## Camera-guided bonding workstation

**Who needs it, and why**
Makers of small medical parts bond fibre and wire by hand under a microscope, and results vary. They need a free-standing workstation that presents the part, doses light-curing adhesive and cures it, guided by a video camera.

**The job**
- Part with fixture up to 0.5 kg; two tools, up to 0.5 kg each, reach the same spot in turn. The spot stays visible on screen.
- Loading place at least 120 mm from the working spot, reached within 6 s.
- Powered correction across at least 20 mm; turning by hand, 4° each way.
- Drops of 0.5 µl or less, within 0.1 mm of the aim.
- Fibre up to 1 mm thick, from spools with 12 to 22 mm bores, up to 100 mm wide.
- Light parts must not cling through static when loaded.

**People**
- Seated work: part 700 to 850 mm above the floor.
- 20-inch screen; keyboard (440 x 135 x 18 mm) put away when idle.
- At most 10 N from a tool on the part, and 140 N from any axis on a hand (ISO/TS 15066).
- After a stop, tools stay up, the part stays held, and only a reset allows a restart.
- A finger under a tool can be freed with the power off.
- The worktop bears 300 N from someone leaning.

**Place**
- Clean workroom, 18 to 25 °C; nothing may drop from the mechanism onto the part.
- 230 V, 400 W at most; air at 0.5 MPa through an 8 mm hose.
- Within 1,100 mm wide, 1,000 deep, 1,650 high; 120 kg at most. It rolls, then stands firm.
- Control gear serviced from the rear, with the worktop left as it is.

**Business**
- 12 a year.
- Works cost below 30,000 euros.
- Processes and suppliers are open.

# The design

## Two force limits that are far apart

A hand may feel 140 N, the part only 10 N. One motor limit can't serve both, so the drive must not press the tool down. The other load cases are 300 N on the worktop, 0.5 kg on the fixture and on each tool, and 120 mm of travel in 6 s. Twelve machines a year at 30,000 euros rule out moulds and dies, and favour bought stages and repeated pieces.

## Two tools and a lens over one spot

| Question | Chosen | Alternative, and why it loses |
|---|---|---|
| Tools and camera | Upright microscope, a tool slide on each side at 45° | Tools and camera side by side on one gantry: the spot is out of view while a tool works |
| Tool contact | Tool rests on its drive by weight | Tool fixed to the screw's nut: a stall puts 113 N on the part |
| Part transport | Carriage on two 16 mm rods | Two profile rails: the whole 430 mm base must be machined flat |
| Frame | Bolted slotted profile | Welded frame: machining after welding, then paint, for 12 a year |

The angle follows from the ring light, 50 mm across and 38 mm above the work. At 45° a 12 mm tool clears its edge by 8 mm. At 60° the tool's axis passes within 1 mm of that edge, so they collide. At 30° the motor ends stand about 660 mm apart instead of 540, and a height error in the part shifts the drop sideways by 1.7 times as much instead of once.

Both slides and the camera's guide blocks sit on one 10 mm beam, so tools and picture share a reference.

## A tool that only rests on its drive

Two carriages share a 12 mm miniature rail. The ball screw moves the lower one; the upper one, with the tool, lies on it on two urethane pads. About 0.4 kg rides there: 0.4 x 9.81 x sin 45° = 2.8 N along the tool, and 6.2 N with 0.5 kg more. If the needle meets something, the screw runs on without it. A hand can lift the tool with the brake shut.

The stroke is 50 mm. The needle meets the work 3 mm before the limit switch and 4 mm before the stop. A bought two-axis stage trims each tool by 3 mm each way.

## Carrying the part

The shuttle travels 200 mm between stops; the loading place lies 138 mm from the work. At 30 mm/s that takes 4.6 s plus ramps. The fixture stands 83 mm behind the screw. Its 0.9 kg with payload gives 9 N x 83 mm = 0.75 N·m, or 13 N up and down on rods 58 mm apart. With its share of the weight the rear rod carries 22 N and sags about 0.05 mm over 400 mm. At the work, 54 mm further back, that is about 0.1 mm, which the shuttle must correct by the picture.

A bought cross stage gives 25 mm, and a rotary stage 5° each way. The stainless nest holds the part by vacuum, in a pocket 1 mm deep.

## One drive head for five axes

Tools, shuttle, focus and reel use the same milled head, bearing pair, lock ring and coupling. That makes 60 heads a year in place of several kinds of 12 or 24.

| Axis | Needs | Gets |
|---|---|---|
| Tool, each | 1.05 kg x 9.81 x sin 45° = 7 N | 80 N |
| Shuttle | 1.9 kg at 1 m/s² = 2 N, plus 10 N assumed drag | 80 N |
| Focus | 1.2 kg, 12 N | 80 N |
| Cross | a few newtons | 30 N |
| Reel | 5 N assumed pull at 50 mm = 0.25 N·m | 0.3 N·m |

The screws are 8 mm with 2 mm lead, so 30 mm/s is 900 rev/min. 80 N takes 80 x 2 / (2π x 0.9) = 28 mN·m, far below the motors' 0.4 and 0.6 N·m. The drivers of tool slides, shuttle and focus therefore limit torque to 40 mN·m: 2π x 0.040 x 0.9 / 0.002 = 113 N. Weight adds up to 12 N on the way down, at the focus. A limit of 46 mN·m would give 130 + 12 = 142 N there, 2 N more than a hand may feel.

The tool motors have power-off brakes. The focus has none: its 12 N drives back with at most 12 x 2 / 2π = 4 mN·m, which the idle motor must hold, or it needs a brake.

## Fibre, adhesive and static

Two 45° cones centre any spool bore from 12 to 22 mm. The fibre runs through ceramic eyelets with 3 mm bores and a tube with a 2 mm bore to the nest. Eyelets fixed to the guide stand itself would lie 60 mm behind the spool, and the fibre could rub on its rear rim. So they hang, with their photo eye, on a block under a slotted arm, and two screws set them to each spool's middle. That takes 60 + 20 / 2 = 70 mm forward for a spool 20 mm wide and 60 + 100 / 2 = 110 mm for the widest, or 116 mm if its 12 mm bore stops 6 mm out on the cone. The slot gives 68 to 118 mm. The needle valve is opened by air and shut by a spring; its syringe has its own precision regulator. An ioniser with a bendable nozzle blows on the loading place.

## Cabinet

The 8 mm deck spans 240 mm between cross rails. A 300 N palm on a 100 mm strip gives 300 x 240 / 4 = 18 N·m and 17 MPa, or 26 MPa beside a 36 mm cable hole, and bends it about 0.3 mm. The front rail takes 300 x 820 / 4 = 62 N·m, or about 15 MPa. Four 40 kg castors move the machine; levelling feet then lift them 2 mm clear. The keyboard lies in a drawer with 160 mm of travel.

## What each piece is made of

| Pieces | Material | Process, and what it asks |
|---|---|---|
| Posts, rails, sills | 6063-T6 | Sawn profile; slots replace most drilled holes |
| Deck, shelf, shuttle base | 6061-T6 | Laser outline; accurate holes drilled and reamed |
| Heads, slide bodies, carriages, supports, beam, focus bar, guide arm, camera clamp, smaller plates, holders, brackets and blocks | 6061-T6 | Milled; fits that must agree share a set-up |
| Column, uprights, reel post, guide stand | 6061-T6 | Sawn bar, drilled |
| Standoffs, light collar, reel flange, reel nut | 6061-T6 | Turned |
| Panels, door, drawer | 5052-H32 | Laser; all but the side panels bent, with relieved corners |
| Bay | DC01 steel | Laser, bent, powder coated |
| Floor, electrical plate | Galvanised DX51D | Laser; the plate bent |
| Foot plates | S235 | Laser, tapped, zinc plated |
| Lock rings, spacers; nest | Stainless 303 | Turned; milled |
| Cover strips, bushing retainer | Stainless 304 | Laser |
| Reel spindle | 42CrMo4 | Turned, bearing seat ground |
| Junction cover | PA12 | Powder printed, as slots and bosses need no tool |
| Junction board | FR4 | Printed circuit |

Motors, screws, guides, bearings, stages, tools, optics and control gear are bought.

## Wires, assembly and service

Three lines serve the shuttle. They stand in a 200 mm bow between two clips that stay 120 to 160 mm apart, so no drag chain is needed. The stop drops two contactors in series; the brakes close, while the vacuum valve stays open without current.

The frame is built first, then the deck and its pillars. Slides and shuttle are built on the bench. The shuttle's tail plate is screwed to the rods first, and then to the base with the carriage run up to it. The shelf floats 0.8 mm on its column and is tightened with the focus nut run up, which lines up screw and rail. The wired electrical plate goes in from behind, and a hinged door gives access to it.

## Check against the brief

| Target | Verdict |
|---|---|
| 0.5 kg on fixture and tools | Met: tool axis 7 N, shuttle 12 N, of 80 N each |
| Same spot, kept in view | Met: both tools come in at 45°, beside the lens's view |
| Loading place 120 mm, 6 s | 138 mm met; 4.6 s plus ramps, to be tested |
| 20 mm across; 4° | Met: 25 mm; 5° |
| 0.5 µl; within 0.1 mm | Estimated 0.35 µl; both to be tested |
| Fibre and spools | Thickness, bores and width met; paying out to be tested, with the eyelets set to the spool's middle |
| Static | To be tested |
| Part height | Met: 772 mm |
| Knee room for seated work | Missed: the closed front leaves none. Front panel, front sill and cabinet floor must be set back, the keyboard drawer moved clear of the knees and the worktop raised, as its front rail leaves only 612 mm for the legs, by up to 850 - 772 = 78 mm; the depth and the frame's stiffness have to be worked out |
| Screen, keyboard | Keyboard met by a 500 x 160 mm drawer; screen bought as 20 inch but drawn as 428 x 249 mm, 19.5 inch: to be confirmed |
| 10 N on the part | Met at rest: 6.2 N along the tool, which is at most 8.8 N straight down on a level face; the touch at approach speed is to be tested |
| 140 N on a hand | Met by the cross stage with 60 N and by the reel with 0.6 N·m / 12 mm = 50 N; met by the shuttle with 113 N, by the tool slides' lower carriages going down with 113 + 7 = 120 N and by the focus going down with 113 + 12 = 125 N, to be measured with a force gauge |
| Stop, reset, freeing a finger | Met by layout: brakes, open vacuum valve, monitored reset, tools that lift with 6.2 N; to be tested |
| 300 N on the worktop | Met: 26 MPa in the deck, 15 MPa in its rail; they yield at 240 and 170 MPa |
| Nothing drops on the part | Strips cover the tool screws; to be tested |
| 230 V, 400 W | 9.23 A x 24 V = 222 W, 246 W with supply losses, plus 140 W for computer and screen = 386 W; to be measured |
| Clean workroom, 18 to 25 °C | 7 K lengthens a slide's 257 mm reach by 0.04 mm, to be corrected by the picture; particles from fan and ejector to be measured |
| Air supply | Ports met: 8 mm; the pressure left at ejector and needle valve, both rated at 0.5 MPa, is to be measured |
| Size | Met: 978 x 874 x 1,462 mm, over screen, feet and air regulator, with drawer and door shut |
| 120 kg, rolling | Met by estimate: 97 kg |
| Rear service | Met: the door bares the plate, which comes out with the rear panel off |
| 30,000 euros | Not costed, which must be done before release; profile frame, shared heads and bought stages serve it |

Trade-offs, of which the first three stay open:
- Screen and focus drive share a shelf, so touching the screen can disturb the picture; it needs a post of its own unless the shake proves harmless.
- Vacuum on the 4 mm pocket holds with 1 N at most, against 5 N of assumed fibre pull: the nest needs a clamp, or the fibre must run slack.
- Both tools aim at one point, so the controller must keep them apart; that interlock has yet to be written.
- The reel nut needs about 90 turns to come off a 20 mm wide spool.

Open point, which the model below doesn't contain yet:
- Knee room: holds up release, as it changes the frame.

design.py (build123d, millimetres) builds the pieces and their assembly, and ends with product, the parts list, where each made piece names the folder of its shop programs. Its other words: bodies: what moves as one, the first standing still; joins: how the copies of a body hold; joints: a tree, each at 0 in the pose drawn; stops: copies that meet at the end of a range; couples: gears, screws, belts and cables; followers: pushed along until they touch; cables: drawn only; order: each copy with the way it comes from, and how far; show: about six seconds of the product at work; yearly: how many are made in a year; spec: the ratings, loads, sizes and flows of such a product; drives: what moves each axis; tools: tool points with their payload. Part 1 of 5:

FILE: design.py
"""Camera-guided workstation: two tool slides in a V over a shuttle, on a cabinet of slotted profile."""

import math
from collections import defaultdict, namedtuple

from build123d import *


X, Y, Z = Vector(1, 0, 0), Vector(0, 1, 0), Vector(0, 0, 1)
SIDES = (-1, 1)


def grid(xs, ys, zs):
    return [(x, y, z) for x in xs for y in ys for z in zs]


def both(half, middle=0):
    return (middle - half, middle + half)


# Screws: ISO 262 pitches, ISO 273 clearance holes, and heads (across, high) to ISO 4762, 7380 and 10642
PITCH = {2.5: 0.45, 3: 0.5, 4: 0.7, 5: 0.8, 6: 1.0, 8: 1.25}
CLEAR = {2.5: 2.9, 3: 3.4, 4: 4.5, 5: 5.5, 6: 6.6, 8: 9.0}
CAP_HEAD = {2.5: (4.5, 2.5), 3: (5.5, 3), 4: (7, 4), 5: (8.5, 5), 6: (10, 6)}
BUTTON_HEAD = {3: (5.7, 1.65), 4: (7.6, 2.2), 5: (9.5, 2.75)}
KEY = {2.5: 2, 3: 2.5, 4: 3, 5: 4, 6: 5}
SINK_RATIO = 2.24
COUNTERBORE = {3: (6, 3.2), 4: (7.5, 4.4), 5: (9.5, 5.4), 6: (11, 6.4)}
LEAD_IN, BREAK = 0.4, 0.5
PIN_D, PIN_GRIP, PIN_L, LONG_PIN_L = 4, 0.01, 12, 16  # dowel pins m6 to ISO 8734
PIN_PRESS, PIN_SLIP, PIN_DRILL, PIN_DEPTH = 3.98, 4.02, 3.8, PIN_L / 2 + 2  # reamers for the piece that keeps the pin and for the one that it locates

# Slotted profiles: posts and sills of the 20 series (slot 6), rails of the 30 series (slot 8)
Series = namedtuple("Series", "pitch slot lip room wall depth floor core boss")
SLOT_6, SLOT_8 = Series(20, 6.2, 1.8, 11, 3.4, 6.1, 5.6, 4.2, 7.8), Series(30, 8.2, 2.2, 16.5, 4.7, 9, 7.8, 6.8, 12)
CORE_TAP, PROFILE_R = 14, 1.5
POST = 40
RAIL_W, RAIL_H = 60, 30
SILL_W, SILL_H = 20, 40
CORES, RAIL_CORES = both(SLOT_6.pitch / 2), both(SLOT_8.pitch / 2)
CAP_T = 3
BRACKET, BRACKET_W, BRACKET_T = 40, 20, 4.5

# Cabinet
WIDTH, DEPTH, DECK_Z, DECK_T = 900, 800, 650, 8
FLOOR_GAP, FOOT_PLATE_T = 55, 8
FRAME_Z = FLOOR_GAP + FOOT_PLATE_T
RAIL_Z = DECK_Z - DECK_T - RAIL_H
SILL_TOP = FRAME_Z + SILL_H
INNER_W, INNER_D = WIDTH - 2 * POST, DEPTH - 2 * POST
POST_X, POST_Y = (WIDTH - POST) / 2, (DEPTH - POST) / 2
OUTER_SLOT_X, INNER_SLOT_X = POST_X + CORES[1], POST_X + CORES[0]
OUTER_SLOT_Y, INNER_SLOT_Y = POST_Y + CORES[1], POST_Y + CORES[0]
TOP_RAIL_Y = OUTER_SLOT_Y - RAIL_CORES[1]  # the rail's outer slot lies over the post's, so rail and deck stand 5 proud
DECK_D = 2 * TOP_RAIL_Y + RAIL_W
POST_L, TOP_RAIL_L, CROSS_RAIL_L = RAIL_Z - FRAME_Z, WIDTH - 2 * CAP_T, DECK_D - 2 * RAIL_W
CROSS_RAIL_X = (150, (WIDTH - RAIL_W) / 2)
FOOT_PLATE = [(0, 0), (40, 0), (40, 20), (130, 20), (130, 40), (55, 170), (0, 170)]
FOOT_PLATE_SIDE, FOOT_PLATE_END = [(10, 70), (10, 110)], [(70, 30), (110, 30)]
CASTOR_AT, CASTOR_D, CASTOR_W, CASTOR_TRAIL, CASTOR_AXLE = (35, 145), 40, 16, 10, 22
FOOT_D = 56
PANEL_T, PANEL_LEG, STEEL_T = 1.5, 18, 2
CLINCH_HOLE, STUD_HOLE = 5.4, 5  # self-clinching nut M4 and stud M5
SHIM, SHIM_T = 16, 1  # a bent sheet goes between the posts with this play a side, which slotted shims take up
SHEET_W = INNER_W - 2 * SHIM_T
SIDE_PANEL_X, SIDE_PANEL_GRIP = OUTER_SLOT_X - SLOT_6.slot / 2, 4  # it stands in the slots, and rubber strips wedge it against their inner lips
SIDE_PANEL_Z = (SILL_TOP - SLOT_6.depth + (SLOT_6.slot - SLOT_6.floor) / 2, RAIL_Z + SIDE_PANEL_GRIP)
SIDE_STUD_AT, WEDGE_SQUEEZE = (310, 160), 0.6
FRONT_PANEL_Z, FRONT_PANEL_H = 20, 527
FRONT_TABS, FRONT_PANEL_SCREWS, FRONT_STUD_AT = (-160, 215), (-110, 190), (340, -130)
FLOOR_X, FLOOR_Y, FLOOR_SCREWS, FLOOR_EARTH_AT = (406, 435), (359, 397), (-300, 0, 300), (-345, 270)  # it reaches to within 4 of every wall
COMPUTER_AT, COMPUTER, COMPUTER_PITCH = (130, 190), (300, 250, 110), (320, 180)
FRAME_EARTH_Z = 190

# Keyboard bay, which lies on the front panel's top flange, and its drawer
BAY_Z, BAY_Y, BAY_D, BAY_WALL_H, BAY_SCREWS, BAY_KEY_HOLE = FRONT_PANEL_Z + FRONT_PANEL_H, -285, 226, 87, (16, 50), 12
BAY_H, BAY_WALL_Y = RAIL_Z - 0.5 - BAY_Z, -379
RUNNER, RUNNER_X, RUNNER_Y, RUNNER_SCREWS, DRAWER_TRAVEL = (24, 220, 12), both(232), -286, both(70), 160
DRAWER, DRAWER_Y, DRAWER_SCREWS = (500, 160), -316, both(55)

# Rear: a fixed panel with mains inlet, fan and air supply, and over it a door
REAR_PANEL_W, REAR_PANEL_Z, REAR_PANEL_SCREWS, REAR_FLANGE_W = 860, (FRAME_Z, 245), (90, 220), 810
FAN_AT, FAN, FAN_T, FAN_PITCH, FAN_HOLE, FILTER_T = (-130, 172), 120, 25, 105, 114, 8
INLET_AT, INLET_CUT, INLET_PITCH, AIR_AT, REAR_EARTH_AT = (-300, 170), (28, 48), 40, (170, 185), (-240, 170)
REGULATOR_AT, REGULATOR_PITCH = (300, 185), 56
DOOR_W, DOOR_Z, DOOR_FLANGE_W, DOOR_EARTH_AT, DOOR_OPEN = 828, (247, 611), 730, (340, 290), 173
VENTS, VENT = [(x, 540) for x in range(-180, 181, 20)], (6, 70)
HINGE_X, HINGE_Z, HINGE_L, HINGE_LEAF, HINGE_T, KNUCKLE_D, HINGE_SCREWS = 417, (300, 530), 44, 31, 4, 11, both(12)
HINGE_REACH, HINGE_Y = OUTER_SLOT_X - HINGE_X, DEPTH / 2 + PANEL_T + KNUCKLE_D / 2
LOCK_AT, LOCK_D, LOCK_L, CAM_L, CAM_T = (-385, 430), 19, 5, 29, 2  # the cam turns into the post's slot

# Electrical plate, seen from the rear
PLATE_Y, PLATE_Z, PLATE_H, PLATE_LEG, PLATE_SCREWS = 225, 395, 330, 154, both(130)
DRIVERS_AT, DRIVER, DRIVER_PITCH = [(x, 85) for x in range(-170, 131, 60)], (34, 118, 75), 108
CONTROLLER_AT, CONTROLLER, CONTROLLER_PITCH = (-290, 85), (110, 130, 45), 120
DUCT_AT, DUCT, DUCT_PITCH = (0, -5), (700, 25, 40), 600
DIN_AT, DIN_L, DIN_PITCH = (105, -95), 470, 450
DIN_W, DIN_H, DIN_T, DIN_BACK = 35, 7.5, 1, 27  # top-hat rail to EN 60715
VALVES_AT, VALVES, VALVES_PITCH, VALVES_X = (-300, -95), (120, 70, 45), 108, (-36, -12, 12, 36)
EARTH_AT, WASHER_T, LUG_T, LUG_L = (332, -150), 0.6, 1, 18
EARTH_BAR_AT, EARTH_BAR, EARTH_BAR_PITCH = (372, -70), (12, 156, 12), 146

# Work point and shuttle
WORK = Vector(0, -130, 772)
BASE_X, BASE_Y, BASE_Z, BASE_T = (-125, 305), (-260, -70), 710, 10
BASE_TOP = BASE_Z + BASE_T
STANDOFFS, STANDOFF_D, STANDOFF_TAP = [(-20, -200), (-20, -90), (210, -155), (210, -90)], 20, 16
END_T, END_H, TAIL_END_W = 15, 60, 130
SHUTTLE_Y, SHUTTLE_H = -213, 30
SHUTTLE_Z = BASE_TOP + SHUTTLE_H
END_FRONT = BASE_Y[0] - SHUTTLE_Y
HEAD_END_SCREWS, TAIL_END_SCREWS, HEAD_END_PINS = (-30, 45, 125), (-30, 65), (-12, 105)
DIAMOND_D, DIAMOND = 3.99, (3, 1.4)  # head g6 of the head end plate's second pin, and the half diagonals of its relief
ROD_D, ROD_Y, ROD_SEAT = 16, both(29), 6
TAIL_END_ROOM = 1.5  # behind the floating bearing, for the lengths of screw and rods
ROD_L = BASE_X[1] - BASE_X[0] - 2 * (END_T - ROD_SEAT)
BUSH_D, BUSH_L, COLLAR_D, COLLAR_L = 28, 70, 30, 13  # LM16LUU
SHUTTLE_X, SHUTTLE_BLOCK, SHUTTLE_RANGE = 50, (73, 92, 38), (-60, 140)
SHUTTLE_TAPS = grid((-13, 20), both(14), [-SHUTTLE_BLOCK[2] / 2])
RETAINER, RETAINER_FLAG, RETAINER_SCREWS = (86, 38, 1.5), (16, 44), grid(both(11), both(14.5), [0])
STAGE_PLATE = [(20, -110), (80, -110), (80, -30), (38, 12), (38, 112), (18, 112), (18, 30), (-20, 30), (-20, -36), (20, -36)]
CLIP_D, CLIP_T, CLIP_W, CLIP_REACH, STAGE_CLIP_AT, COLUMN_CLIP_Z = 8, 1.5, 10, 11, (31, 102), 749
STAGE_PLATE_T = 6
STAGE_Z = SHUTTLE_Z - SHUTTLE_BLOCK[2] / 2
SHUTTLE_LIMITS = (-79, 189)  # each 1 before its stop
CROSS, CROSS_BASE_H, CROSS_H, CROSS_TRAVEL = 40, 9, 16, 12.5
CROSS_FEET, CROSS_TOP = grid(both(14), both(20), [0]), grid(both(15), both(15), [CROSS_H])
TURN_BASE, TURN_BASE_H, TURN_D, TURN_H = 38, 6, 35, 13
NEST = (30, 22, WORK.Z - STAGE_Z - CROSS_H - TURN_H)
NEST_SCREWS, NEST_DOWELS, NEST_PORT_Z, DOWEL = both(10), [(-5, -7), (5, -7)], 5.5, (3, 10)
GAUGE_AT, GAUGE, GAUGE_PITCH, GAUGE_GAP = (271, -150), (32, 30, 58), 18, (8, 10)
EJECTOR_AT, EJECTOR, EJECTOR_PITCH = (240, -125), (18, 64, 45), 40
EYE, EYE_PITCH = (20, 32, 12), 22
FIBRE_TUBE_D, FIBRE_TUBE_X, FIBRE_TUBE_Z = 3, (-140, -18), WORK.Z + 2  # it ends beside the work, 0.5 over the nest

# Drive unit, the same on five axes
BEARING_BORE, BEARING_D, BEARING_W, BEARING_RING = 6, 15, 5, 8.9  # 696, and 719/6 with angular contact
TAIL_JOURNAL = 6.005  # k5
LOCK_RING_D, LOCK_RING_PITCH, LOCK_RING_L, LOCK_RING_NOSE, LOCK_RING_BORE, LOCK_RING_HOLES = 20, 1, 6, 2, 12.4, both(7.8)
HEAD, HEAD_L, HEAD_PILOT, HEAD_GRIP, THROAT = 46, 50, 2, 14, 11
BEARINGS_TOP = 2 * BEARING_W - HEAD_PILOT
HEAD_SCREWS = grid(both(16.5), both(5), [0])
MOTOR, MOTOR_PILOT, MOTOR_SHAFT, MOTOR_SHAFT_L, MOTOR_GRIP = 42, 22, 5, 22, 40  # NEMA 17
MOTOR_SCREWS = grid(both(15.5), both(15.5), [0])
SHORT_MOTOR_L, LONG_MOTOR_L, BRAKE_D, BRAKE_L, BRAKE_ENCODER_L, ENCODER_L = 40, 56, 37, 26, 7, 18
SPACER_D, SPACER_BORE, SPACER_L, FINE_PITCH = 8.5, 6.1, 6, 0.75
JOURNAL_L, JOURNAL_THREAD, STUB_L, LOCKNUT = 20.9, 6.5, 8, (10, 4.8)
COUPLING_D, COUPLING_L, COUPLING_Z = 16, 20, 19
COUPLING_SCREWS = grid([5.2], [2.5], both(6, COUPLING_L / 2))
SCREW_D, LEAD = 8, 2  # ball screw 0802
NUT_D, NUT_L, NUT_FLANGE, NUT_FLANGE_T, NUT_FLATS, NUT_BORE = 14, 12, 27, 4, 18, 10
NUT_SCREWS = [(x, y) for x in both(9.1) for y in both(5.25)]
GUIDE_W, GUIDE_H, GUIDE_L, GUIDE_GRIP = 12, 8, 125, 3.5  # MGN12
GUIDE_HOLES = [25 * k for k in range(-2, 3)]
GUIDE_PIN_Y, GUIDE_PINS = (GUIDE_W + PIN_D) / 2, both(35)  # two dowel pins are the datum edge of each rail
THRUST = (80, 113)  # the peak at the drivers' torque limit of 40 mNm
BLOCK, BLOCK_TOP, BLOCKS_AT = (34.7, 27, 10), 13, both(18)  # MGN12C
BLOCK_TAPS = grid(both(7.5), both(10), [BLOCK_TOP])
BUFFER_D, BUFFER_BORE, BUFFER_T, BUMPER_D = 15, 9, 5, 8
SWITCH_D, SWITCH_L, SWITCH_PITCH, SWITCH_GAP, SWITCH_NUT, OVERRUN = 5, 30, 0.5, 0.5, (7, 2.5), 1

# Tool slide: x runs up the screw from the drive head's seat, z toward the front
# The screw moves the nut carriage only. The slide carriage with the tool rests on that by its weight, so the tool presses with 3 N (7 N with its payload),
# stays behind when it meets work or finger, and can be lifted by hand with the brake shut
SLIDE_ANGLE, SLIDE_REACH, TOOL_Z, SLIDE_RANGE, WORK_STROKE = 45, 257, 38, (-10, 40), -6  # the needle meets the work point at WORK_STROKE, 3 before the limit switch
SLIDE_L, SLIDE_W, SLIDE_BACK, SLIDE_FLOOR, SLIDE_TOP, SLIDE_WALL, CHANNEL_W, CHANNEL_R = 154, 52, -34, -26, 14, 10, 40, 7
SLIDE_MOUNTS = grid((-134, -34), both(13), [SLIDE_BACK])
TAIL_T = 8
TAIL_SCREWS, TAIL_PINS = [(y, z) for y in both(23) for z in (-20, 6)], grid(both(12), [(SLIDE_BACK + SLIDE_FLOOR) / 2], [0])
SLIDE_LIMIT_Z = -6
CARRIAGE_L, CARRIAGE_W, CARRIAGE_TOP, GROOVE_W, GROOVE_Z, CARRIAGE_SINK = 40, 38, 16, 25, 13, 4
CARRIAGE_NOSE, CARRIAGE_NOTCH = 4, (7.5, 29)  # the notch makes room for the nut's flange
PAD, PAD_Y = (4, 24, 3), both((CARRIAGE_W + CARRIAGE_NOTCH[1]) / 4)  # urethane pads on the nut carriage, on which the slide carriage rests and lands
CARRIAGE_Z, SWITCH_Y = SLIDE_FLOOR + BLOCK_TOP, CARRIAGE_W / 2 + SWITCH_GAP
CARRIAGE_X = -SLIDE_L + BUFFER_T - SLIDE_RANGE[0] + CARRIAGE_L  # the nut carriage's upper face
CARRIAGE_BLOCKS = both(CARRIAGE_L / 2)
GUIDE_X = CARRIAGE_X + sum(SLIDE_RANGE) / 2
SLIDE_PINS = [(GUIDE_X + x, GUIDE_PIN_Y, SLIDE_BACK) for x in GUIDE_PINS]  # they locate the rail in the body, and the body on its support
SLIDE_LIMITS = [CARRIAGE_X + end + side * (CARRIAGE_L - OVERRUN) for side, end in zip(SIDES, SLIDE_RANGE)]
STRIP_W, STRIP_T, STRIP_SCREWS = 22, 1.5, both(7)
TABLE_X, TABLE_T = (-44, 44), 6
TABLE_SCREWS = [(x, y) for x in (20, 36) for y in both(15.8)]
TRIM_BRACKET_T, TRIM_BRACKET_W, TRIM_BRACKET_SCREWS = 8, 36, both(14)
TRIM, TRIM_STEP, TRIM_TRAVEL = 25, 8, 3
TRIM_SCREWS = [(x, y) for x in both(8) for y in both(8)]
TRIM_H = TOOL_Z - CARRIAGE_TOP - TABLE_T
HOLDER_L, HOLDER_GRIP, TOOL_D, TOOL_L = 20, 8, 12, 100
TRIM_X = TOOL_L + 3 * TRIM_STEP + TRIM_BRACKET_T / 2 - SLIDE_REACH - WORK_STROKE - CARRIAGE_X
TOOL_PORT, FEED_PORT, FEED_ANGLE, FEED_L, LUER, BARREL = 32, 50, 40, 20, (4, 6), (11, 66)  # Luer taper to ISO 80369-7, drawn plain

# Gantry and focus
PILLAR = 35
UPRIGHT_X, BEAM_Y, BEAM_Z, BEAM, BEAM_PITCH = 210, -48, 953, (455, 10, 70), 40
UPRIGHT_Y = BEAM_Y + BEAM[1] + PILLAR / 2
UPRIGHT_L = BEAM_Z + BEAM[2] / 2 - DECK_Z
BEAM_SCREWS = [(side * UPRIGHT_X + x, y) for side in SIDES for x in CORES for y in both(BEAM_PITCH / 2)]
SUPPORT = [(62, 78), (122, 18), (205, 18), (205, 188), (118, 188), (62, 132)]
SUPPORT_T, SUPPORT_SCREWS = 10, [(112, 158), (132, 178), (180, 174)]
SUPPORT_PINS = [(98, 153), (184, 155)]
FOCUS_Y, FOCUS_RANGE, FOCUS_SCREW_L = 15, (-5, 45), 292
BAR_W, BAR_T, BAR_Z, LOBE_X = 24, 10, (-107, 59), 26  # from the beam's middle
BAR_Y = BEAM_Y - BLOCK_TOP
FOCUS_GUIDE_Z = -sum(FOCUS_RANGE) / 2
FLAG_X, FLAG_Z, FLAG_H = 21, -20, 8
STOP_PIN, STOP_PIN_GRIP = (8, 32), 0.06
STOP_X, STOP_Z = -18, BEAM[2] / 2 + BUFFER_T - FOCUS_RANGE[0] + STOP_PIN[0] / 2
ARM_W, ARM_H, ARM_END, ARM_SCREWS = 30, 22, 15, both(6)
CLAMP_D, CLAMP_H, CLAMP_LUG, CLAMP_LUG_W, CLAMP_SLIT, CLAMP_PINCH, CLAMP_SCREWS = 46, 36, 34, 18, 2, 27, both(12.5)
CLAMP_REACH = BAR_Y - BAR_T - WORK.Y
SCOPE_D, SCOPE_TOP_D, LENS_D = 36, 40, 28
LENS_Z, SCOPE_Z, SCOPE_STEP, SCOPE_CONE, SCOPE_NECK, SCOPE_TOP = 40, 85, 288, 333, 386, 420  # above the work point
RING_D, RING_Z, RING_H, LIGHT_COLLAR_D, LIGHT_COLLAR_H, RING_SCREWS = 50, 38, 28, 44, 12, both(18)

# Column, shelf and what stands on it
COLUMN_AT, SHELF_Z, SHELF_T, SHELF_X, SHELF_Y = (90, 100), 1122, 8, (-150, 430), (-50, 170)
COLUMN_L, SHELF_TOP = SHELF_Z - DECK_Z, SHELF_Z + SHELF_T
TOP_BLOCK = ((-23, 23), (-40, 35), 42)
SHELF_GROMMET, SHELF_EARTH_AT = (150, 135), (145, 70)
SHELF_PLAY = 0.8  # the shelf floats so far on the column, and is tightened with the focus nut run up its screw
MONITOR_AT, MONITOR, MONITOR_LIFT, MONITOR_FOOT, MONITOR_PITCH, BEZEL = (290, 55), (460, 20, 285), 47, (220, 170), 120, 16
STOP_BUTTON_AT, STOP_BARREL = (-85, 10), (22, 34)
PUSH_BUTTONS = {"Start button": (-128, -22), "Reset button": (-128, 28)}
BUTTONS_AT = [STOP_BUTTON_AT, *PUSH_BUTTONS.values()]
SPOT_FACE_D, SPOT_FACE_DEPTH = 36, 3  # under the shelf, as 22 mm buttons to IEC 60947-5-1 clamp panels of 1 to 6
DIMMER_AT, DIMMER, DIMMER_PITCH = (80, 38), (68, 42, 32), 44

# Reel post
REEL_POST_AT, REEL_Z, REEL_PLATE_T, REEL_PLATE_DROP, REEL_SCREW_DROP = (-372, -48), 1146, 18, 56, 42
SPINDLE_D, REEL_SINK, REEL_BEARING = 7.99, 13.4, (8, 22, 7, 12.5)  # g5 in a 608 bearing
SPINDLE_L, FLANGE_D, FLANGE_T, HUB_D, HUB_L, HUB_NOSE, FLANGE_BORE = 182, 50, 6, 24, 22, (12, 2), 8.05
CONE_D, CONE_TIP, CONE_L, REEL_NUT_L = 24, 10, 7, 16  # two cones centre and clamp spools with bores of 12 to 22, up to 100 wide
REEL_THREAD = 8
REEL_NUT_Z = REEL_PLATE_T + HUB_L + FLANGE_T + CONE_L
REEL_THREAD_L = SPINDLE_L + HEAD_PILOT - REEL_NUT_Z + 3
TOMMY_D, TOMMY_Z = 3.2, -42
GUIDE_STAND_AT, GUIDE_STAND, GUIDE_STAND_PITCH = (-275, -40), (20, 12, 213), 11
GUIDE_ARM, EYE_BLOCK, EYE_BLOCK_SCREWS = (20, 134, 8), (20, 24, 44), both(6)
EYE_BLOCK_Y, EYE_BLOCK_RANGE = -64, (-112, -62)  # from the stand; set by hand to each spool's middle, and drawn for one 20 wide
FIBRE_GUIDE, FIBRE_GAP, FIBRE_GUIDE_SCREWS, EYELET_X, EYELET_D = (20, 36, 40), 24, both(5), -12, 6

# Small things on the deck
GROMMET_HOLE, GROMMET_BORE, GROMMET_D, SLEEVE_D, SLEEVE_L = 36, 30, 46, 33, 30
GROMMETS = [(362, 15), (-320, -110), (85, 262), (332, 245)]
IONISER_AT, IONISER, IONISER_TILT, IONISER_PITCH = (258, -52), (142, 22, 22), 20, 22
IONISER_X, IONISER_SNOUT = (-30, IONISER[0] - 30), 12
NOZZLE_D, NOZZLE_R, NOZZLE_L = 6, 16, 30  # a tube that is bent by hand, set on the nest where it is loaded
DOSE_AT, DOSE, DOSE_PITCH = (-305, 45), (35, 35, 42), 22
STAND, STAND_PITCH, STAND_EYE = (40, 10, 165), 24, 149
STAND_FOOT, STAND_FOOT_AT, STAND_FOOT_SCREWS = (64, 84, 8), (9, 32), [(-12, 62), (30, 62), (30, 14)]
JUNCTION_AT, COVER, COVER_T, COVER_SCREWS = (255, 245), (210, 92, 34), 2.5, grid(both(97), both(38), [0])
SENSOR_PLUGS, BRAKE_PLUGS, SUPPLY_PLUG, SIGNAL_PLUG = [14 * k - 51 for k in range(8)], both(14), -19, 6
DECK_EARTH_AT = (250, 245)
BOARD_AT, BOARD, BOARD_SCREWS, BOARD_LIFT = (236, 245), (136, 70, 1.6), grid(both(63), both(30), [0]), 6
TRAY_AT, TRAY, TRAY_TAPER = (222, -276), (208, 160, 45), 7
PEN_AT, PEN_TURN, PEN_BULB = (330, 88), 38, 28


# ---------------------------------------------------------------- features

def spot(point, way, along=None):
    return Location(Plane(origin=point, x_dir=along, z_dir=way))


def level(points, z):
    return [(p[0], p[1], z) for p in points]


def shifted(points, by):
    return [tuple(Vector(*p) + Vector(*by)) for p in points]


def block(xs, ys, zs, mode=Mode.ADD):
    with Locations((sum(xs) / 2, sum(ys) / 2, sum(zs) / 2)):
        Box(abs(xs[1] - xs[0]), abs(ys[1] - ys[0]), abs(zs[1] - zs[0]), mode=mode)


def case(size):
    Box(*size, align=(Align.CENTER, Align.CENTER, Align.MIN))


def boss(points, way, d, length):
    with Locations(*[spot(p, way) for p in points]):
        Cylinder(d / 2, length, align=(Align.CENTER, Align.CENTER, Align.MIN))


def drill(points, way, d, depth):
    """Holes in a face that looks along way."""
    with Locations(*[spot(p, way) for p in points]):
        Cylinder(d / 2, depth, align=(Align.CENTER, Align.CENTER, Align.MAX), mode=Mode.SUBTRACT)


def bevel(points, way, d, width):
    with Locations(*[spot(p, way) for p in points]):
        Cone(d / 2, d / 2 + width, width, align=(Align.CENTER, Align.CENTER, Align.MAX), mode=Mode.SUBTRACT)


def seat(points, way, d, depth):
    drill(points, way, d, depth)
    bevel(points, way, d, LEAD_IN)


def tap(points, way, m, depth):
    """A blind thread, drilled three pitches deeper."""
    drill(points, way, m, depth)
    drill(points, way, m - PITCH[m], depth + 3 * PITCH[m])


def ream(points, way, d, depth=PIN_DEPTH):
    drill(points, way, d, depth)
    drill(points, way, PIN_DRILL, depth + 0.5)


def counterbore(points, way, m, depth, sink=None):
    drill(points, way, CLEAR[m], depth)
    drill(points, way, COUNTERBORE[m][0], sink or COUNTERBORE[m][1])


def countersink(points, way, m, depth):
    drill(points, way, CLEAR[m], depth)
    bevel(points, way, CLEAR[m], (SINK_RATIO * m - CLEAR[m]) / 2)


def threads(points, way, m, depth, male=False, pitch=None):
    return [{"male": male, "d": m, "pitch": pitch or PITCH[m], "from": list(p), "to": list(Vector(*p) - way * depth)} for p in points]


def profile_section(w, h, series=SLOT_6):
    """Slots at the series' pitch on every face, a core behind each and a void between the cores."""
    pitch, opening, lip, room, wall, depth, floor, core, hub = series
    cells = lambda size: [pitch * (k - (size // pitch - 1) / 2) for k in range(size // pitch)]
    half_slot = [(opening / 2, 0), (opening / 2, -lip), (room / 2, -lip), (room / 2, -wall), (floor / 2, -depth)]
    slot = half_slot[::-1] + [(-x, y) for x, y in half_slot]
    wide, narrow = (pitch - hub) / 2, (pitch - room) / 2 - lip
    with BuildSketch() as section:
        RectangleRounded(w, h, PROFILE_R)
        for turn, across, high in ((0, w, h), (90, h, w)):
            knee = high / 2 - wall - 0.4
            corner = [(wide, knee - wide + narrow), (narrow, knee), (narrow, high / 2 - lip)]
            half_void = [(x, -y) for x, y in corner[::-1]] + corner
            with Locations(*[Rot(0, 0, turn + flip) * Pos(c, high / 2) for flip in (0, 180) for c in cells(across)]):
                Polygon(*slot, align=None, mode=Mode.SUBTRACT)
            for c in cells(across)[1:]:
                with Locations(Rot(0, 0, turn) * Pos(c - pitch / 2, 0)):
                    Polygon(*half_void, *[(-x, -y) for x, y in half_void], align=None, mode=Mode.SUBTRACT)
        with Locations(*[(x, y) for x in cells(w) for y in cells(h)]):
            Circle(core / 2, mode=Mode.SUBTRACT)
    return section.sketch


def channel_section(width, leg, t):
    """A bent U in the XZ plane, with an inside radius of one thickness."""
    with BuildSketch(Plane.XZ) as section:
        Rectangle(width, leg, align=(Align.CENTER, Align.MIN))
        fillet(section.vertices().group_by(Axis.Y)[0], 2 * t)
        with Locations((0, t + leg)):
            RectangleRounded(width - 2 * t, 2 * leg, t, mode=Mode.SUBTRACT)
    return section.sketch


def pan(width, height, leg, t):
    """A sheet with a flange on every side, and a relief at each corner."""
    relief = 2 * t + 0.5
    extrude(channel_section(width, leg, t), height / 2 - relief, both=True)
    extrude(channel_section(height, leg, t).rotate(Axis.Z, 90), width / 2 - relief, both=True)


def cover(width, flange_width, zs):
    """A sheet that lies on the rear posts, stiffened between them by a flange at top and bottom."""
    height, relief = zs[1] - zs[0], 2 * PANEL_T + 0.5
    extrude(channel_section(height, PANEL_LEG, PANEL_T).rotate(Axis.Z, 90), flange_width / 2, both=True)
    block(both(width / 2), both(height / 2 - relief), (0, PANEL_T))


def leg_holes(width, t, places):
    for side in SIDES:
        drill([(side * width / 2, y, z) for y, z in places], side * X, CLEAR[5], t)


def pair(at, pitch, way):
    return [tuple(Vector(*at) + way * side * pitch / 2) for side in SIDES]


def cores(at, z):
    return grid(both(CORES[1], at[0]), both(CORES[1], at[1]), [z])


def head_seat(at, thickness, tapped=True, blind=False):
    """Where a drive head sits: the recess that pilots its bearing, the throat and four screws."""
    origin, way = at.position, Plane(at).z_dir
    seat([origin], way, BEARING_D, HEAD_PILOT)
    drill([origin], way, THROAT, thickness)
    screws = [(at * Pos(p)).position for p in HEAD_SCREWS]
    if blind:
        tap(screws, way, 4, 8)
    else:
        drill(screws, way, 4 if tapped else CLEAR[4], thickness)


def nut_seat(at, thickness):
    origin, way = at.position, Plane(at).z_dir
    seat([origin], way, NUT_D, NUT_L + 1)
    drill([origin], way, NUT_BORE, thickness)
    tap([(at * Pos(p)).position for p in NUT_SCREWS], way, 3, 7)


# ---------------------------------------------------------------- cabinet

def make_post():
    with BuildPart() as part:
        extrude(profile_section(POST, POST), POST_L)
        drill(cores((0, 0), 0), -Z, 5, CORE_TAP)
        drill(cores((0, 0), POST_L), Z, 5, CORE_TAP)
    return part.part


TOP_RAIL_SCREWS = [(RAIL_CORES[0], RAIL_H / 2, TOP_RAIL_L / 2 + side * (POST_X + x)) for side in SIDES for x in CORES]
TOP_RAIL_SINK = SLOT_8.depth + 0.5


def make_top_rail():
    with BuildPart() as part:
        extrude(profile_section(RAIL_W, RAIL_H, SLOT_8), TOP_RAIL_L)
        counterbore(TOP_RAIL_SCREWS, Y, 5, RAIL_H, TOP_RAIL_SINK)
    return part.part


def make_cross_rail():
    with BuildPart() as part:
        extrude(profile_section(RAIL_W, RAIL_H, SLOT_8), CROSS_RAIL_L)
    return part.part


def make_side_sill():
    with BuildPart() as part:
        extrude(profile_section(SILL_W, SILL_H), INNER_D)
    return part.part


def make_end_sill():
    with BuildPart() as part:
        extrude(profile_section(SILL_W, SILL_H), INNER_W)
    return part.part


def make_foot_plate():
    middle = (POST / 2, POST / 2)
    with BuildPart() as part:
        with BuildSketch() as outline:
            Polygon(*FOOT_PLATE, align=None)
            fillet(outline.vertices(), 2)
        extrude(amount=FOOT_PLATE_T)
        drill(level(cores(middle, 0) + FOOT_PLATE_SIDE + FOOT_PLATE_END, 0), -Z, CLEAR[5], FOOT_PLATE_T)
        drill(level([middle, CASTOR_AT], 0), -Z, 8, FOOT_PLATE_T)
    return part.part


DECK_SCREWS_LONG = [(x, side * OUTER_SLOT_Y) for side in SIDES for x in (-380, -100, 100, 380)]
DECK_SCREWS_CROSS = {side * x: (side * (x + slot), -100) for side in SIDES for x, slot in zip(CROSS_RAIL_X, RAIL_CORES)}
UPRIGHT_FEET = [(side * UPRIGHT_X, UPRIGHT_Y, 0) for side in SIDES]
COLUMN_FEET = [COLUMN_AT, REEL_POST_AT, *UPRIGHT_FEET]


def make_deck():
    with BuildPart() as part:
        with BuildSketch():
            RectangleRounded(WIDTH, DECK_D, 2)
        extrude(amount=-DECK_T)
        countersink(level([*DECK_SCREWS_LONG, *DECK_SCREWS_CROSS.values()], 0), Z, 5, DECK_T)
        drill([p for at in COLUMN_FEET for p in cores(at, 0)], Z, CLEAR[5], DECK_T)
        drill(level(STANDOFFS, 0), Z, CLEAR[6], DECK_T)
        drill(level(GROMMETS, 0), Z, GROMMET_HOLE, DECK_T)
        ream(UPRIGHT_FEET, Z, PIN_PRESS, DECK_T)
        drill(pair(GUIDE_STAND_AT, GUIDE_STAND_PITCH, X) + pair(DOSE_AT, DOSE_PITCH, X), Z, CLEAR[4], DECK_T)
        drill(shifted(STAND_FOOT_SCREWS, IONISER_AT), Z, 4, DECK_T)
        drill([DECK_EARTH_AT], Z, 5, DECK_T)
        drill(shifted(COVER_SCREWS, JUNCTION_AT) + shifted(BOARD_SCREWS, BOARD_AT), Z, 3, DECK_T)
    return part.part


def make_side_panel():
    with BuildPart() as part:
        block(both(INNER_D / 2 + SIDE_PANEL_GRIP), SIDE_PANEL_Z, (0, PANEL_T))
        for side in SIDES:
            block((side * (CROSS_RAIL_L / 2 - 1), side * DEPTH), (RAIL_Z - 1, DECK_Z), (0, PANEL_T), Mode.SUBTRACT)  # under the top rails
        fillet(part.edges().filter_by(Axis.Z), 2)
        drill([SIDE_STUD_AT], -Z, STUD_HOLE, PANEL_T)
    return part.part


PANEL_SCREW_Z = DEPTH / 2 - INNER_SLOT_Y


def make_front_panel():
    with BuildPart() as part:
        pan(SHEET_W, FRONT_PANEL_H, PANEL_LEG, PANEL_T)
        for side in SIDES:
            block(both(PANEL_T / 2, side * (SHEET_W - PANEL_T) / 2), FRONT_TABS, (PANEL_LEG, POST))  # out to the inner slot, where a straight driver has room
        leg_holes(SHEET_W, PANEL_T, [(y, PANEL_SCREW_Z) for y in FRONT_PANEL_SCREWS])
        drill([FRONT_STUD_AT], -Z, STUD_HOLE, PANEL_T)
    return part.part


FAN_SCREWS = grid(both(FAN_PITCH / 2), both(FAN_PITCH / 2), [0])
REAR_MIDDLE, DOOR_MIDDLE = sum(REAR_PANEL_Z) / 2, sum(DOOR_Z) / 2
REGULATOR_SCREWS = pair(REGULATOR_AT, REGULATOR_PITCH, X)


def make_rear_panel():
    on_panel = lambda points: shifted(points, (0, -REAR_MIDDLE))
    with BuildPart() as part:
        cover(REAR_PANEL_W, REAR_FLANGE_W, REAR_PANEL_Z)
        with BuildSketch():
            with Locations(*on_panel([INLET_AT])):
                RectangleRounded(*INLET_CUT, 1)  # IEC 60320 C14 inlet module
        extrude(amount=PANEL_T, mode=Mode.SUBTRACT)
        for points, d in (([*grid(both(INNER_SLOT_X), REAR_PANEL_SCREWS, [0]), REAR_EARTH_AT], CLEAR[5]), ([FAN_AT], FAN_HOLE), (shifted(FAN_SCREWS, FAN_AT) + REGULATOR_SCREWS, CLEAR[4]),
                          (pair(INLET_AT, INLET_PITCH, X), CLEAR[3]), ([AIR_AT], 12.5)):
            drill(on_panel(points), -Z, d, PANEL_T)
    return part.part


DOOR_SCREWS = [(HINGE_X - HINGE_REACH, z + dz, 0) for z in HINGE_Z for dz in HINGE_SCREWS]


def make_rear_door():
    on_door = lambda points: shifted(points, (0, -DOOR_MIDDLE))
    with BuildPart() as part:
        cover(DOOR_W, DOOR_FLANGE_W, DOOR_Z)
        with BuildSketch():
            with Locations(*on_door(VENTS)):
                SlotOverall(VENT[1], VENT[0], rotation=90)
        extrude(amount=PANEL_T, mode=Mode.SUBTRACT)
        drill(on_door([*DOOR_SCREWS, DOOR_EARTH_AT]), -Z, CLEAR[5], PANEL_T)
        drill(on_door([LOCK_AT]), -Z, LOCK_D + 0.3, PANEL_T)
    return part.part


BAY_RUNNER_SCREWS = [(x, RUNNER_Y - BAY_Y + y, 0) for x in RUNNER_X for y in RUNNER_SCREWS]


def make_bay():
    relief, top = 2 * STEEL_T + 0.5, (BAY_H, BAY_WALL_H)
    with BuildPart() as part:
        pan(SHEET_W, BAY_D, BAY_WALL_H, STEEL_T)
        block(both(SHEET_W), (-BAY_D, BAY_WALL_Y - BAY_Y), (0, BAY_WALL_H), Mode.SUBTRACT)
        block(both(SHEET_W / 2 - relief), (-BAY_D / 2, 0), (0, STEEL_T))
        for x in CROSS_RAIL_X:
            for side in SIDES:
                block(both(RAIL_W / 2 + 2, side * x), both(BAY_D), top, Mode.SUBTRACT)  # the rear wall closes the room between the cross rails
        leg_holes(SHEET_W, STEEL_T, [(-INNER_SLOT_Y - BAY_Y, z) for z in BAY_SCREWS])
        drill(BAY_RUNNER_SCREWS, -Z, CLEAR[4], STEEL_T)
        drill(shifted(STANDOFFS[:1], (0, -BAY_Y)), -Z, BAY_KEY_HOLE, STEEL_T)  # way to the standoff's screw
    return part.part


DRAWER_HOLES = grid(RUNNER_X, DRAWER_SCREWS, [PANEL_T])


def make_drawer():
    with BuildPart() as part:
        pan(*DRAWER, PANEL_LEG, PANEL_T)
        drill(DRAWER_HOLES, Z, CLEAR[4], PANEL_T)
    return part.part


COMPUTER_SCREWS = grid(both(COMPUTER_PITCH[0] / 2), both(COMPUTER_PITCH[1] / 2), [0])


def make_floor():
    with BuildPart() as part:
        with BuildSketch() as outline:
            for x, y in zip(FLOOR_X, FLOOR_Y[::-1]):
                Rectangle(2 * x, 2 * y)
            fillet(outline.vertices(), 2)
        extrude(amount=STEEL_T)
        drill([*grid(FLOOR_SCREWS, both(INNER_SLOT_Y), [0]), FLOOR_EARTH_AT], -Z, CLEAR[5], STEEL_T)
        drill(shifted(COMPUTER_SCREWS, COMPUTER_AT), -Z, CLINCH_HOLE, STEEL_T)
    return part.part


PLATE_SCREW_Z = INNER_SLOT_Y - PLATE_Y
PLATE_NUTS = [*[p for at in DRIVERS_AT for p in pair(at, DRIVER_PITCH, Y)], *pair(CONTROLLER_AT, CONTROLLER_PITCH, Y), *pair(DUCT_AT, DUCT_PITCH, X),
              *pair(DIN_AT, DIN_PITCH, X), *pair(VALVES_AT, VALVES_PITCH, X), *pair(EARTH_BAR_AT, EARTH_BAR_PITCH, Y)]


def make_electrical_plate():
    with BuildPart() as part:
        extrude(channel_section(SHEET_W, PLATE_LEG, STEEL_T), PLATE_H / 2, both=True)
        leg_holes(SHEET_W, STEEL_T, [(y, PLATE_SCREW_Z) for y in PLATE_SCREWS])
        drill(PLATE_NUTS, -Z, CLINCH_HOLE, STEEL_T)
        drill([EARTH_AT], -Z, CLEAR[5], STEEL_T)
    return part.part


# ---------------------------------------------------------------- drive unit

HEAD_THREAD = ([(0, 0, BEARINGS_TOP + LOCK_RING_L)], Z, LOCK_RING_D, LOCK_RING_L - 1)


def make_drive_head():
    top, (mouth, _, _, thread_l) = (0, 0, HEAD_L), HEAD_THREAD
    with BuildPart() as part:
        with BuildSketch():
            RectangleRounded(HEAD, HEAD, 2)
        extrude(amount=HEAD_L)
        seat([top], Z, MOTOR_PILOT, HEAD_L - BEARINGS_TOP - LOCK_RING_L)
        drill(*HEAD_THREAD)
        drill(mouth, Z, LOCK_RING_D - LOCK_RING_PITCH, thread_l + 1.5 * LOCK_RING_PITCH)
        seat([(0, 0, 0)], -Z, BEARING_D, BEARINGS_TOP)
        counterbore(level(HEAD_SCREWS, HEAD_L), Z, 4, HEAD_L, HEAD_L - HEAD_GRIP)
        tap(level(MOTOR_SCREWS, HEAD_L), Z, 3, 7)
        for side in SIDES:
            drill([(side * x, side * HEAD / 2, COUPLING_Z + z) for x, _, z in COUPLING_SCREWS], side * Y, 6.5, HEAD / 2 - 4)  # key holes for the coupling's screws
    return part.part


LOCK_RING_THREAD = ([(0, 0, LOCK_RING_L)], Z, LOCK_RING_D, LOCK_RING_L - LOCK_RING_NOSE)


def make_lock_ring():
    """It clamps both outer rings against the floor of the plate's recess, and has 1 of travel for their tolerance."""
    with BuildPart() as part:
        boss([(0, 0, 0)], Z, BEARING_D - 0.2, LOCK_RING_NOSE)
        boss([(0, 0, LOCK_RING_NOSE)], Z, LOCK_RING_D, LOCK_RING_L - LOCK_RING_NOSE)
        drill([(0, 0, 0)], -Z, LOCK_RING_BORE, LOCK_RING_L)
        drill(grid(LOCK_RING_HOLES, [0], [LOCK_RING_L]), Z, 1.6, 2)  # for a pin spanner
    return part.part


def make_bearing_spacer():
    with BuildPart() as part:
        boss([(0, 0, 0)], Z, SPACER_D, SPACER_L)
        drill([(0, 0, 0)], -Z, SPACER_BORE, SPACER_L)
    return part.part


def journal(d=BEARING_BORE):
    boss([(0, 0, 0)], Z, d, JOURNAL_L)
    boss([(0, 0, JOURNAL_L)], Z, MOTOR_SHAFT, STUB_L)


JOURNAL_THREADS = threads([(0, 0, JOURNAL_L)], Z, BEARING_BORE, JOURNAL_THREAD, male=True, pitch=FINE_PITCH)


# ---------------------------------------------------------------- shuttle and fixture

END_X = (BASE_X[0] + END_T / 2, BASE_X[1] - END_T / 2)
END_SCREWS = [(x, SHUTTLE_Y + y) for x, ys in zip(END_X, (HEAD_END_SCREWS, TAIL_END_SCREWS)) for y in ys]
END_PINS = [(END_X[0], SHUTTLE_Y + y, BASE_T) for y in HEAD_END_PINS]


def make_shuttle_base():
    with BuildPart() as part:
        block(BASE_X, BASE_Y, (0, BASE_T))
        drill(level(END_SCREWS, BASE_T), Z, CLEAR[5], BASE_T)
        ream(END_PINS, Z, PIN_PRESS, BASE_T)
        counterbore(level(STANDOFFS, BASE_T), Z, 6, BASE_T)
        drill(level(pair(GAUGE_AT, GAUGE_PITCH, X) + pair(EJECTOR_AT, EJECTOR_PITCH, Y), BASE_T), Z, CLEAR[4], BASE_T)
        drill(grid(SHUTTLE_LIMITS, [WORK.Y], [BASE_T]), Z, SWITCH_D, BASE_T)
    return part.part


def make_standoff():
    length = BASE_Z - DECK_Z
    with BuildPart() as part:
        boss([(0, 0, 0)], Z, STANDOFF_D, length)
        chamfer(part.edges().filter_by(GeomType.CIRCLE), BREAK)
        tap([(0, 0, 0)], -Z, 6, STANDOFF_TAP)
        tap([(0, 0, length)], Z, 6, STANDOFF_TAP)
    return part.part


def on_foot(xs):
    return grid(xs, [-SHUTTLE_H], [-END_T / 2])


def end_plate(width, feet):
    """z = 0 is the outer face of the tail plate and the inner face of the head plate, and the origin lies on the ball screw."""
    block((END_FRONT, END_FRONT + width), (-SHUTTLE_H, END_H - SHUTTLE_H), (-END_T, 0))
    tap(on_foot(feet), -Y, 5, 12)


def rod_seats(outer, inner, way):
    counterbore(grid(ROD_Y, [0], [outer]), way, 5, END_T)
    seat(grid(ROD_Y, [0], [inner]), -way, ROD_D, ROD_SEAT)


def make_tail_end_plate():
    """The two rods locate it. It is screwed to them first, and then to the base with the carriage run up to it."""
    with BuildPart() as part:
        end_plate(TAIL_END_W, TAIL_END_SCREWS)
        rod_seats(0, -END_T, Z)
        seat([(0, 0, -END_T)], -Z, BEARING_D, BEARING_W + TAIL_END_ROOM)
        tap(pair((0, END_H - SHUTTLE_H, -END_T / 2), EYE_PITCH, X), Y, 3, 6)
    return part.part


def make_head_end_plate():
    with BuildPart() as part:
        end_plate(BASE_Y[1] - BASE_Y[0], HEAD_END_SCREWS)
        ream(on_foot(HEAD_END_PINS), -Y, PIN_SLIP)
        rod_seats(-END_T, 0, -Z)
        head_seat(spot((0, 0, -END_T), -Z, X), END_T)
        drill([(WORK.Y - SHUTTLE_Y, FIBRE_TUBE_Z - SHUTTLE_Z, 0)], Z, FIBRE_TUBE_D + 0.1, END_T)
        tap([(WORK.Y - SHUTTLE_Y, END_H - SHUTTLE_H, -END_T / 2)], Y, 4, 9)
    return part.part


def make_shuttle_carriage():
    length, _, height = SHUTTLE_BLOCK
    with BuildPart() as part:
        Box(*SHUTTLE_BLOCK)
        chamfer(part.edges().filter_by(Axis.X).group_by(Axis.Z)[-1], 4)
        seat(grid([-length / 2], ROD_Y, [0]), -X, BUSH_D, BUSH_L)
        drill(grid([-length / 2], ROD_Y, [0]), -X, ROD_D + 4, length)
        nut_seat(spot((-length / 2, 0, 0), -X, Y), length)
        tap([(-length / 2, y, z) for y, z, _ in RETAINER_SCREWS], -X, 3, 7)
        tap(SHUTTLE_TAPS, -Z, 4, 8)
    return part.part


def make_bushing_retainer():
    width, height, t = RETAINER
    with BuildPart() as part:
        with BuildSketch() as outline:
            Rectangle(width, height)
            Rectangle(*RETAINER_FLAG, align=(Align.CENTER, Align.MIN))
            fillet(outline.vertices(), 4)
            RectangleRounded(NUT_FLANGE + 3, NUT_FLATS + 3, 2, mode=Mode.SUBTRACT)
        extrude(amount=t)
        drill(grid(ROD_Y, [0], [0]), -Z, ROD_D + 3, t)
        drill(RETAINER_SCREWS, -Z, CLEAR[3], t)
    return part.part


STAGE_PLATE_SCREWS = level(shifted(SHUTTLE_TAPS, (SHUTTLE_X, SHUTTLE_Y - WORK.Y)), -STAGE_PLATE_T)


def make_stage_plate():
    with BuildPart() as part:
        with BuildSketch() as outline:
            Polygon(*STAGE_PLATE, align=None)
            fillet(outline.vertices(), 5.5)
        extrude(amount=-STAGE_PLATE_T)
        countersink(STAGE_PLATE_SCREWS, -Z, 4, STAGE_PLATE_T)
        countersink(level(CROSS_FEET, -STAGE_PLATE_T), -Z, 3, STAGE_PLATE_T)
        drill([STAGE_CLIP_AT], Z, 4, STAGE_PLATE_T)
    return part.part


def make_nest():
    _, width, height = NEST
    with BuildPart() as part:
        with BuildSketch():
            RectangleRounded(*NEST[:2], 3)
        extrude(amount=height)
        counterbore(grid(NEST_SCREWS, [0], [height]), Z, 3, height, height - 6)
        drill(level(NEST_DOWELS, height), Z, DOWEL[0], height)
        drill([(0, 0, height)], Z, 4, 1)  # pocket for the part
        drill([(0, 0, height)], Z, 1.5, height - NEST_PORT_Z)
        drill([(0, width / 2, NEST_PORT_Z)], Y, 5, 5)
        drill([(0, width / 2, NEST_PORT_Z)], Y, 5 - PITCH[5], width / 2 + 1)
        with Locations(spot((0, -1, NEST_PORT_Z), -Y)):
            Cone(2.1, 0, 1.25, align=(Align.CENTER, Align.CENTER, Align.MIN), mode=Mode.SUBTRACT)  # the drill's point
    return part.part


def make_gauge_block():
    with BuildPart() as part:
        case(GAUGE)
        block(both(GAUGE_GAP[0] / 2), both(GAUGE[1]), (GAUGE[2] - GAUGE_GAP[1], GAUGE[2]), Mode.SUBTRACT)  # gap in which a spare needle lies
        tap(pair((0, 0), GAUGE_PITCH, X), -Z, 4, 8)
    return part.part


# ---------------------------------------------------------------- tool slides

BODY_TAIL_PINS = [(-SLIDE_L, y, z) for y, z, _ in TAIL_PINS]


def make_slide_body():
    with BuildPart() as part:
        block((-SLIDE_L, 0), both(SLIDE_W / 2), (SLIDE_BACK, SLIDE_TOP))
        with BuildSketch(Plane.XY.offset(SLIDE_FLOOR)):
            with Locations((-SLIDE_WALL - SLIDE_L, 0)):
                RectangleRounded(2 * SLIDE_L, CHANNEL_W, CHANNEL_R)
        extrude(amount=SLIDE_TOP - SLIDE_FLOOR, mode=Mode.SUBTRACT)
        floor = SLIDE_FLOOR - SLIDE_BACK
        drill([(GUIDE_X + x, 0, SLIDE_FLOOR) for x in GUIDE_HOLES], Z, 3, floor)
        drill(SLIDE_MOUNTS, -Z, 4, floor)
        ream(SLIDE_PINS, -Z, PIN_PRESS, floor)
        ream(BODY_TAIL_PINS, -X, PIN_PRESS)
        head_seat(spot((0, 0, 0), X, Y), SLIDE_WALL + CHANNEL_R)
        tap([(-SLIDE_L, y, z) for y, z in TAIL_SCREWS], -X, 3, 9)
        tap(grid([-SLIDE_WALL / 2], STRIP_SCREWS, [SLIDE_TOP]), Z, 3, 5.5)
        for side in SIDES:
            drill(grid(SLIDE_LIMITS, [side * SLIDE_W / 2], [SLIDE_LIMIT_Z]), side * Y, SWITCH_D, (SLIDE_W - CHANNEL_W) / 2)
    return part.part

def make_tail_plate():
    with BuildPart() as part:
        block(both(SLIDE_W / 2), (SLIDE_BACK, SLIDE_TOP), (0, TAIL_T))
        seat([(0, 0, 0)], -Z, BEARING_D, BEARING_W + 0.5)
        drill(level(TAIL_SCREWS, TAIL_T), Z, CLEAR[3], TAIL_T)
        ream(TAIL_PINS, -Z, PIN_SLIP, TAIL_T)
        tap(grid(STRIP_SCREWS, [SLIDE_TOP], [TAIL_T / 2]), Y, 3, 5.5)
    return part.part


def carriage_screws(side, z):
    """Into the guide block of the lower (-1) or the upper carriage (1)."""
    return level(shifted(BLOCK_TAPS, X * side * CARRIAGE_L / 2), z)


def make_nut_carriage():
    with BuildPart() as part:
        block((-CARRIAGE_L, 0), both(CARRIAGE_W / 2), (CARRIAGE_Z, GROOVE_Z))
        nut_seat(spot((0, 0, 0), X, Y), CARRIAGE_L)
        counterbore(carriage_screws(-1, GROOVE_Z), Z, 3, GROOVE_Z - CARRIAGE_Z, CARRIAGE_SINK)
    return part.part


def make_slide_carriage():
    length, (notch_l, notch_w) = CARRIAGE_L + CARRIAGE_NOSE, CARRIAGE_NOTCH
    with BuildPart() as part:
        with BuildSketch(Plane.XY.offset(CARRIAGE_Z)) as outline:
            with Locations((PAD[2], 0)):
                Rectangle(length - PAD[2], CARRIAGE_W, align=(Align.MIN, Align.CENTER))
            chamfer(outline.vertices().group_by(Axis.X)[-1], CARRIAGE_NOSE)
            RectangleRounded(2 * notch_l, notch_w, 4.2, mode=Mode.SUBTRACT)
        extrude(amount=CARRIAGE_TOP - CARRIAGE_Z)
        block((0, length), both(GROOVE_W / 2), (GROOVE_Z, CARRIAGE_TOP), Mode.SUBTRACT)  # way for the cover strip
        drill([(length, 0, 0)], X, NUT_BORE, length)
        counterbore(carriage_screws(1, CARRIAGE_TOP), Z, 3, CARRIAGE_TOP - CARRIAGE_Z, CARRIAGE_TOP - GROOVE_Z + CARRIAGE_SINK)
        tap(level(TABLE_SCREWS, CARRIAGE_TOP), Z, 3, 8)
    return part.part


STRIP_HOLES = grid((-SLIDE_L - TAIL_T / 2, -SLIDE_WALL / 2), STRIP_SCREWS, [STRIP_T])


def make_cover_strip():
    with BuildPart() as part:
        block((-SLIDE_L - TAIL_T, 0), both(STRIP_W / 2), (0, STRIP_T))
        fillet(part.edges().filter_by(Axis.Z), 1)
        drill(STRIP_HOLES, Z, CLEAR[3], STRIP_T)
    return part.part


def make_slide_table():
    with BuildPart() as part:
        block(TABLE_X, both(SLIDE_W / 2), (0, TABLE_T))
        fillet(part.edges().filter_by(Axis.Z), 2)
        counterbore(level(TABLE_SCREWS, TABLE_T), Z, 3, TABLE_T)
        counterbore(grid([TRIM_X], TRIM_BRACKET_SCREWS, [0]), -Z, 3, TABLE_T)
    return part.part


def make_trim_bracket():
    with BuildPart() as part:
        with BuildSketch() as outline:
            with Locations((0, -TRIM_H)):
                Rectangle(TRIM_BRACKET_W, TRIM_H + TRIM / 2, align=(Align.CENTER, Align.MIN))
            chamfer(outline.vertices().group_by(Axis.Y)[-1], 5)
        extrude(amount=-TRIM_BRACKET_T)
        drill(level(TRIM_SCREWS, 0), Z, CLEAR[3], TRIM_BRACKET_T)
        tap(grid(TRIM_BRACKET_SCREWS, [-TRIM_H], [-TRIM_BRACKET_T / 2]), -Y, 3, 8.5)
    return part.part


def make_tool_holder():
    with BuildPart() as part:
        with BuildSketch():
            RectangleRounded(TRIM, TRIM, 2)
        extrude(amount=HOLDER_L)
        seat([(0, 0, HOLDER_L)], Z, TOOL_D, HOLDER_L)
        counterbore(level(TRIM_SCREWS, HOLDER_L), Z, 3, HOLDER_L, HOLDER_L - HOLDER_GRIP)
        drill([(0, TRIM / 2, HOLDER_L / 2)], Y, 4, TRIM / 2)
    return part.part


def slide_place(side):
    up = Vector(side * math.cos(math.radians(SLIDE_ANGLE)), 0, math.sin(math.radians(SLIDE_ANGLE)))
    return spot(WORK + up * SLIDE_REACH + Y * TOOL_Z, -Y, up)


def on_support(side, points):
    """Points of the slide, on the back of its support."""
    return [(p.X, p.Z, 0) for p in ((slide_place(side) * Pos(p)).position - WORK for p in points)]


def slide_support(side):
    """x and y count from the work point; z = 0 lies on the beam."""
    with BuildPart() as part:
        with BuildSketch() as outline:
            Polygon(*SUPPORT, align=None)
            fillet(outline.vertices(), 4)
            if side < 0:
                mirror(about=Plane.YZ, mode=Mode.REPLACE)
        extrude(amount=SUPPORT_T, dir=Z)
        counterbore(on_support(side, SLIDE_MOUNTS), -Z, 4, SUPPORT_T)
        drill([(side * x, y, 0) for x, y in SUPPORT_SCREWS], -Z, 5, SUPPORT_T)
        ream(on_support(side, SLIDE_PINS) + [(side * x, y, 0) for x, y in SUPPORT_PINS], -Z, PIN_SLIP, SUPPORT_T)
    return part.part


def make_left_support():
    return slide_support(-1)


def make_right_support():
    return slide_support(1)


# ---------------------------------------------------------------- gantry and focus

BEAM_SUPPORT_SCREWS = [(side * x, y + WORK.Z - BEAM_Z) for side in SIDES for x, y in SUPPORT_SCREWS]
BEAM_SUPPORT_PINS = [(side * x, y + WORK.Z - BEAM_Z, 0) for side in SIDES for x, y in SUPPORT_PINS]
UPRIGHT_PIN = (0, -PILLAR / 2, BEAM_Z - DECK_Z)
BEAM_BLOCK_SCREWS = [(y, at + x) for at in BLOCKS_AT for x, y, _ in BLOCK_TAPS]
FOCUS_LIMITS = [(FLAG_X, FLAG_Z + end + side * (FLAG_H / 2 - OVERRUN)) for side, end in zip(SIDES, FOCUS_RANGE)]


def pillar(length):
    case((PILLAR, PILLAR, length))
    tap(cores((0, 0), 0), -Z, 5, CORE_TAP)


def make_upright():
    with BuildPart() as part:
        pillar(UPRIGHT_L)
        tap(grid(CORES, [-PILLAR / 2], both(BEAM_PITCH / 2, BEAM_Z - DECK_Z)), -Y, 5, CORE_TAP)
        ream([(0, 0, 0)], -Z, PIN_SLIP)
        ream([UPRIGHT_PIN], -Y, PIN_PRESS)
    return part.part


def make_column():
    with BuildPart() as part:
        pillar(COLUMN_L)
        tap(cores((0, 0), COLUMN_L), Z, 5, CORE_TAP)
        tap([(-PILLAR / 2, 0, COLUMN_CLIP_Z - DECK_Z)], -X, 4, 8)
    return part.part
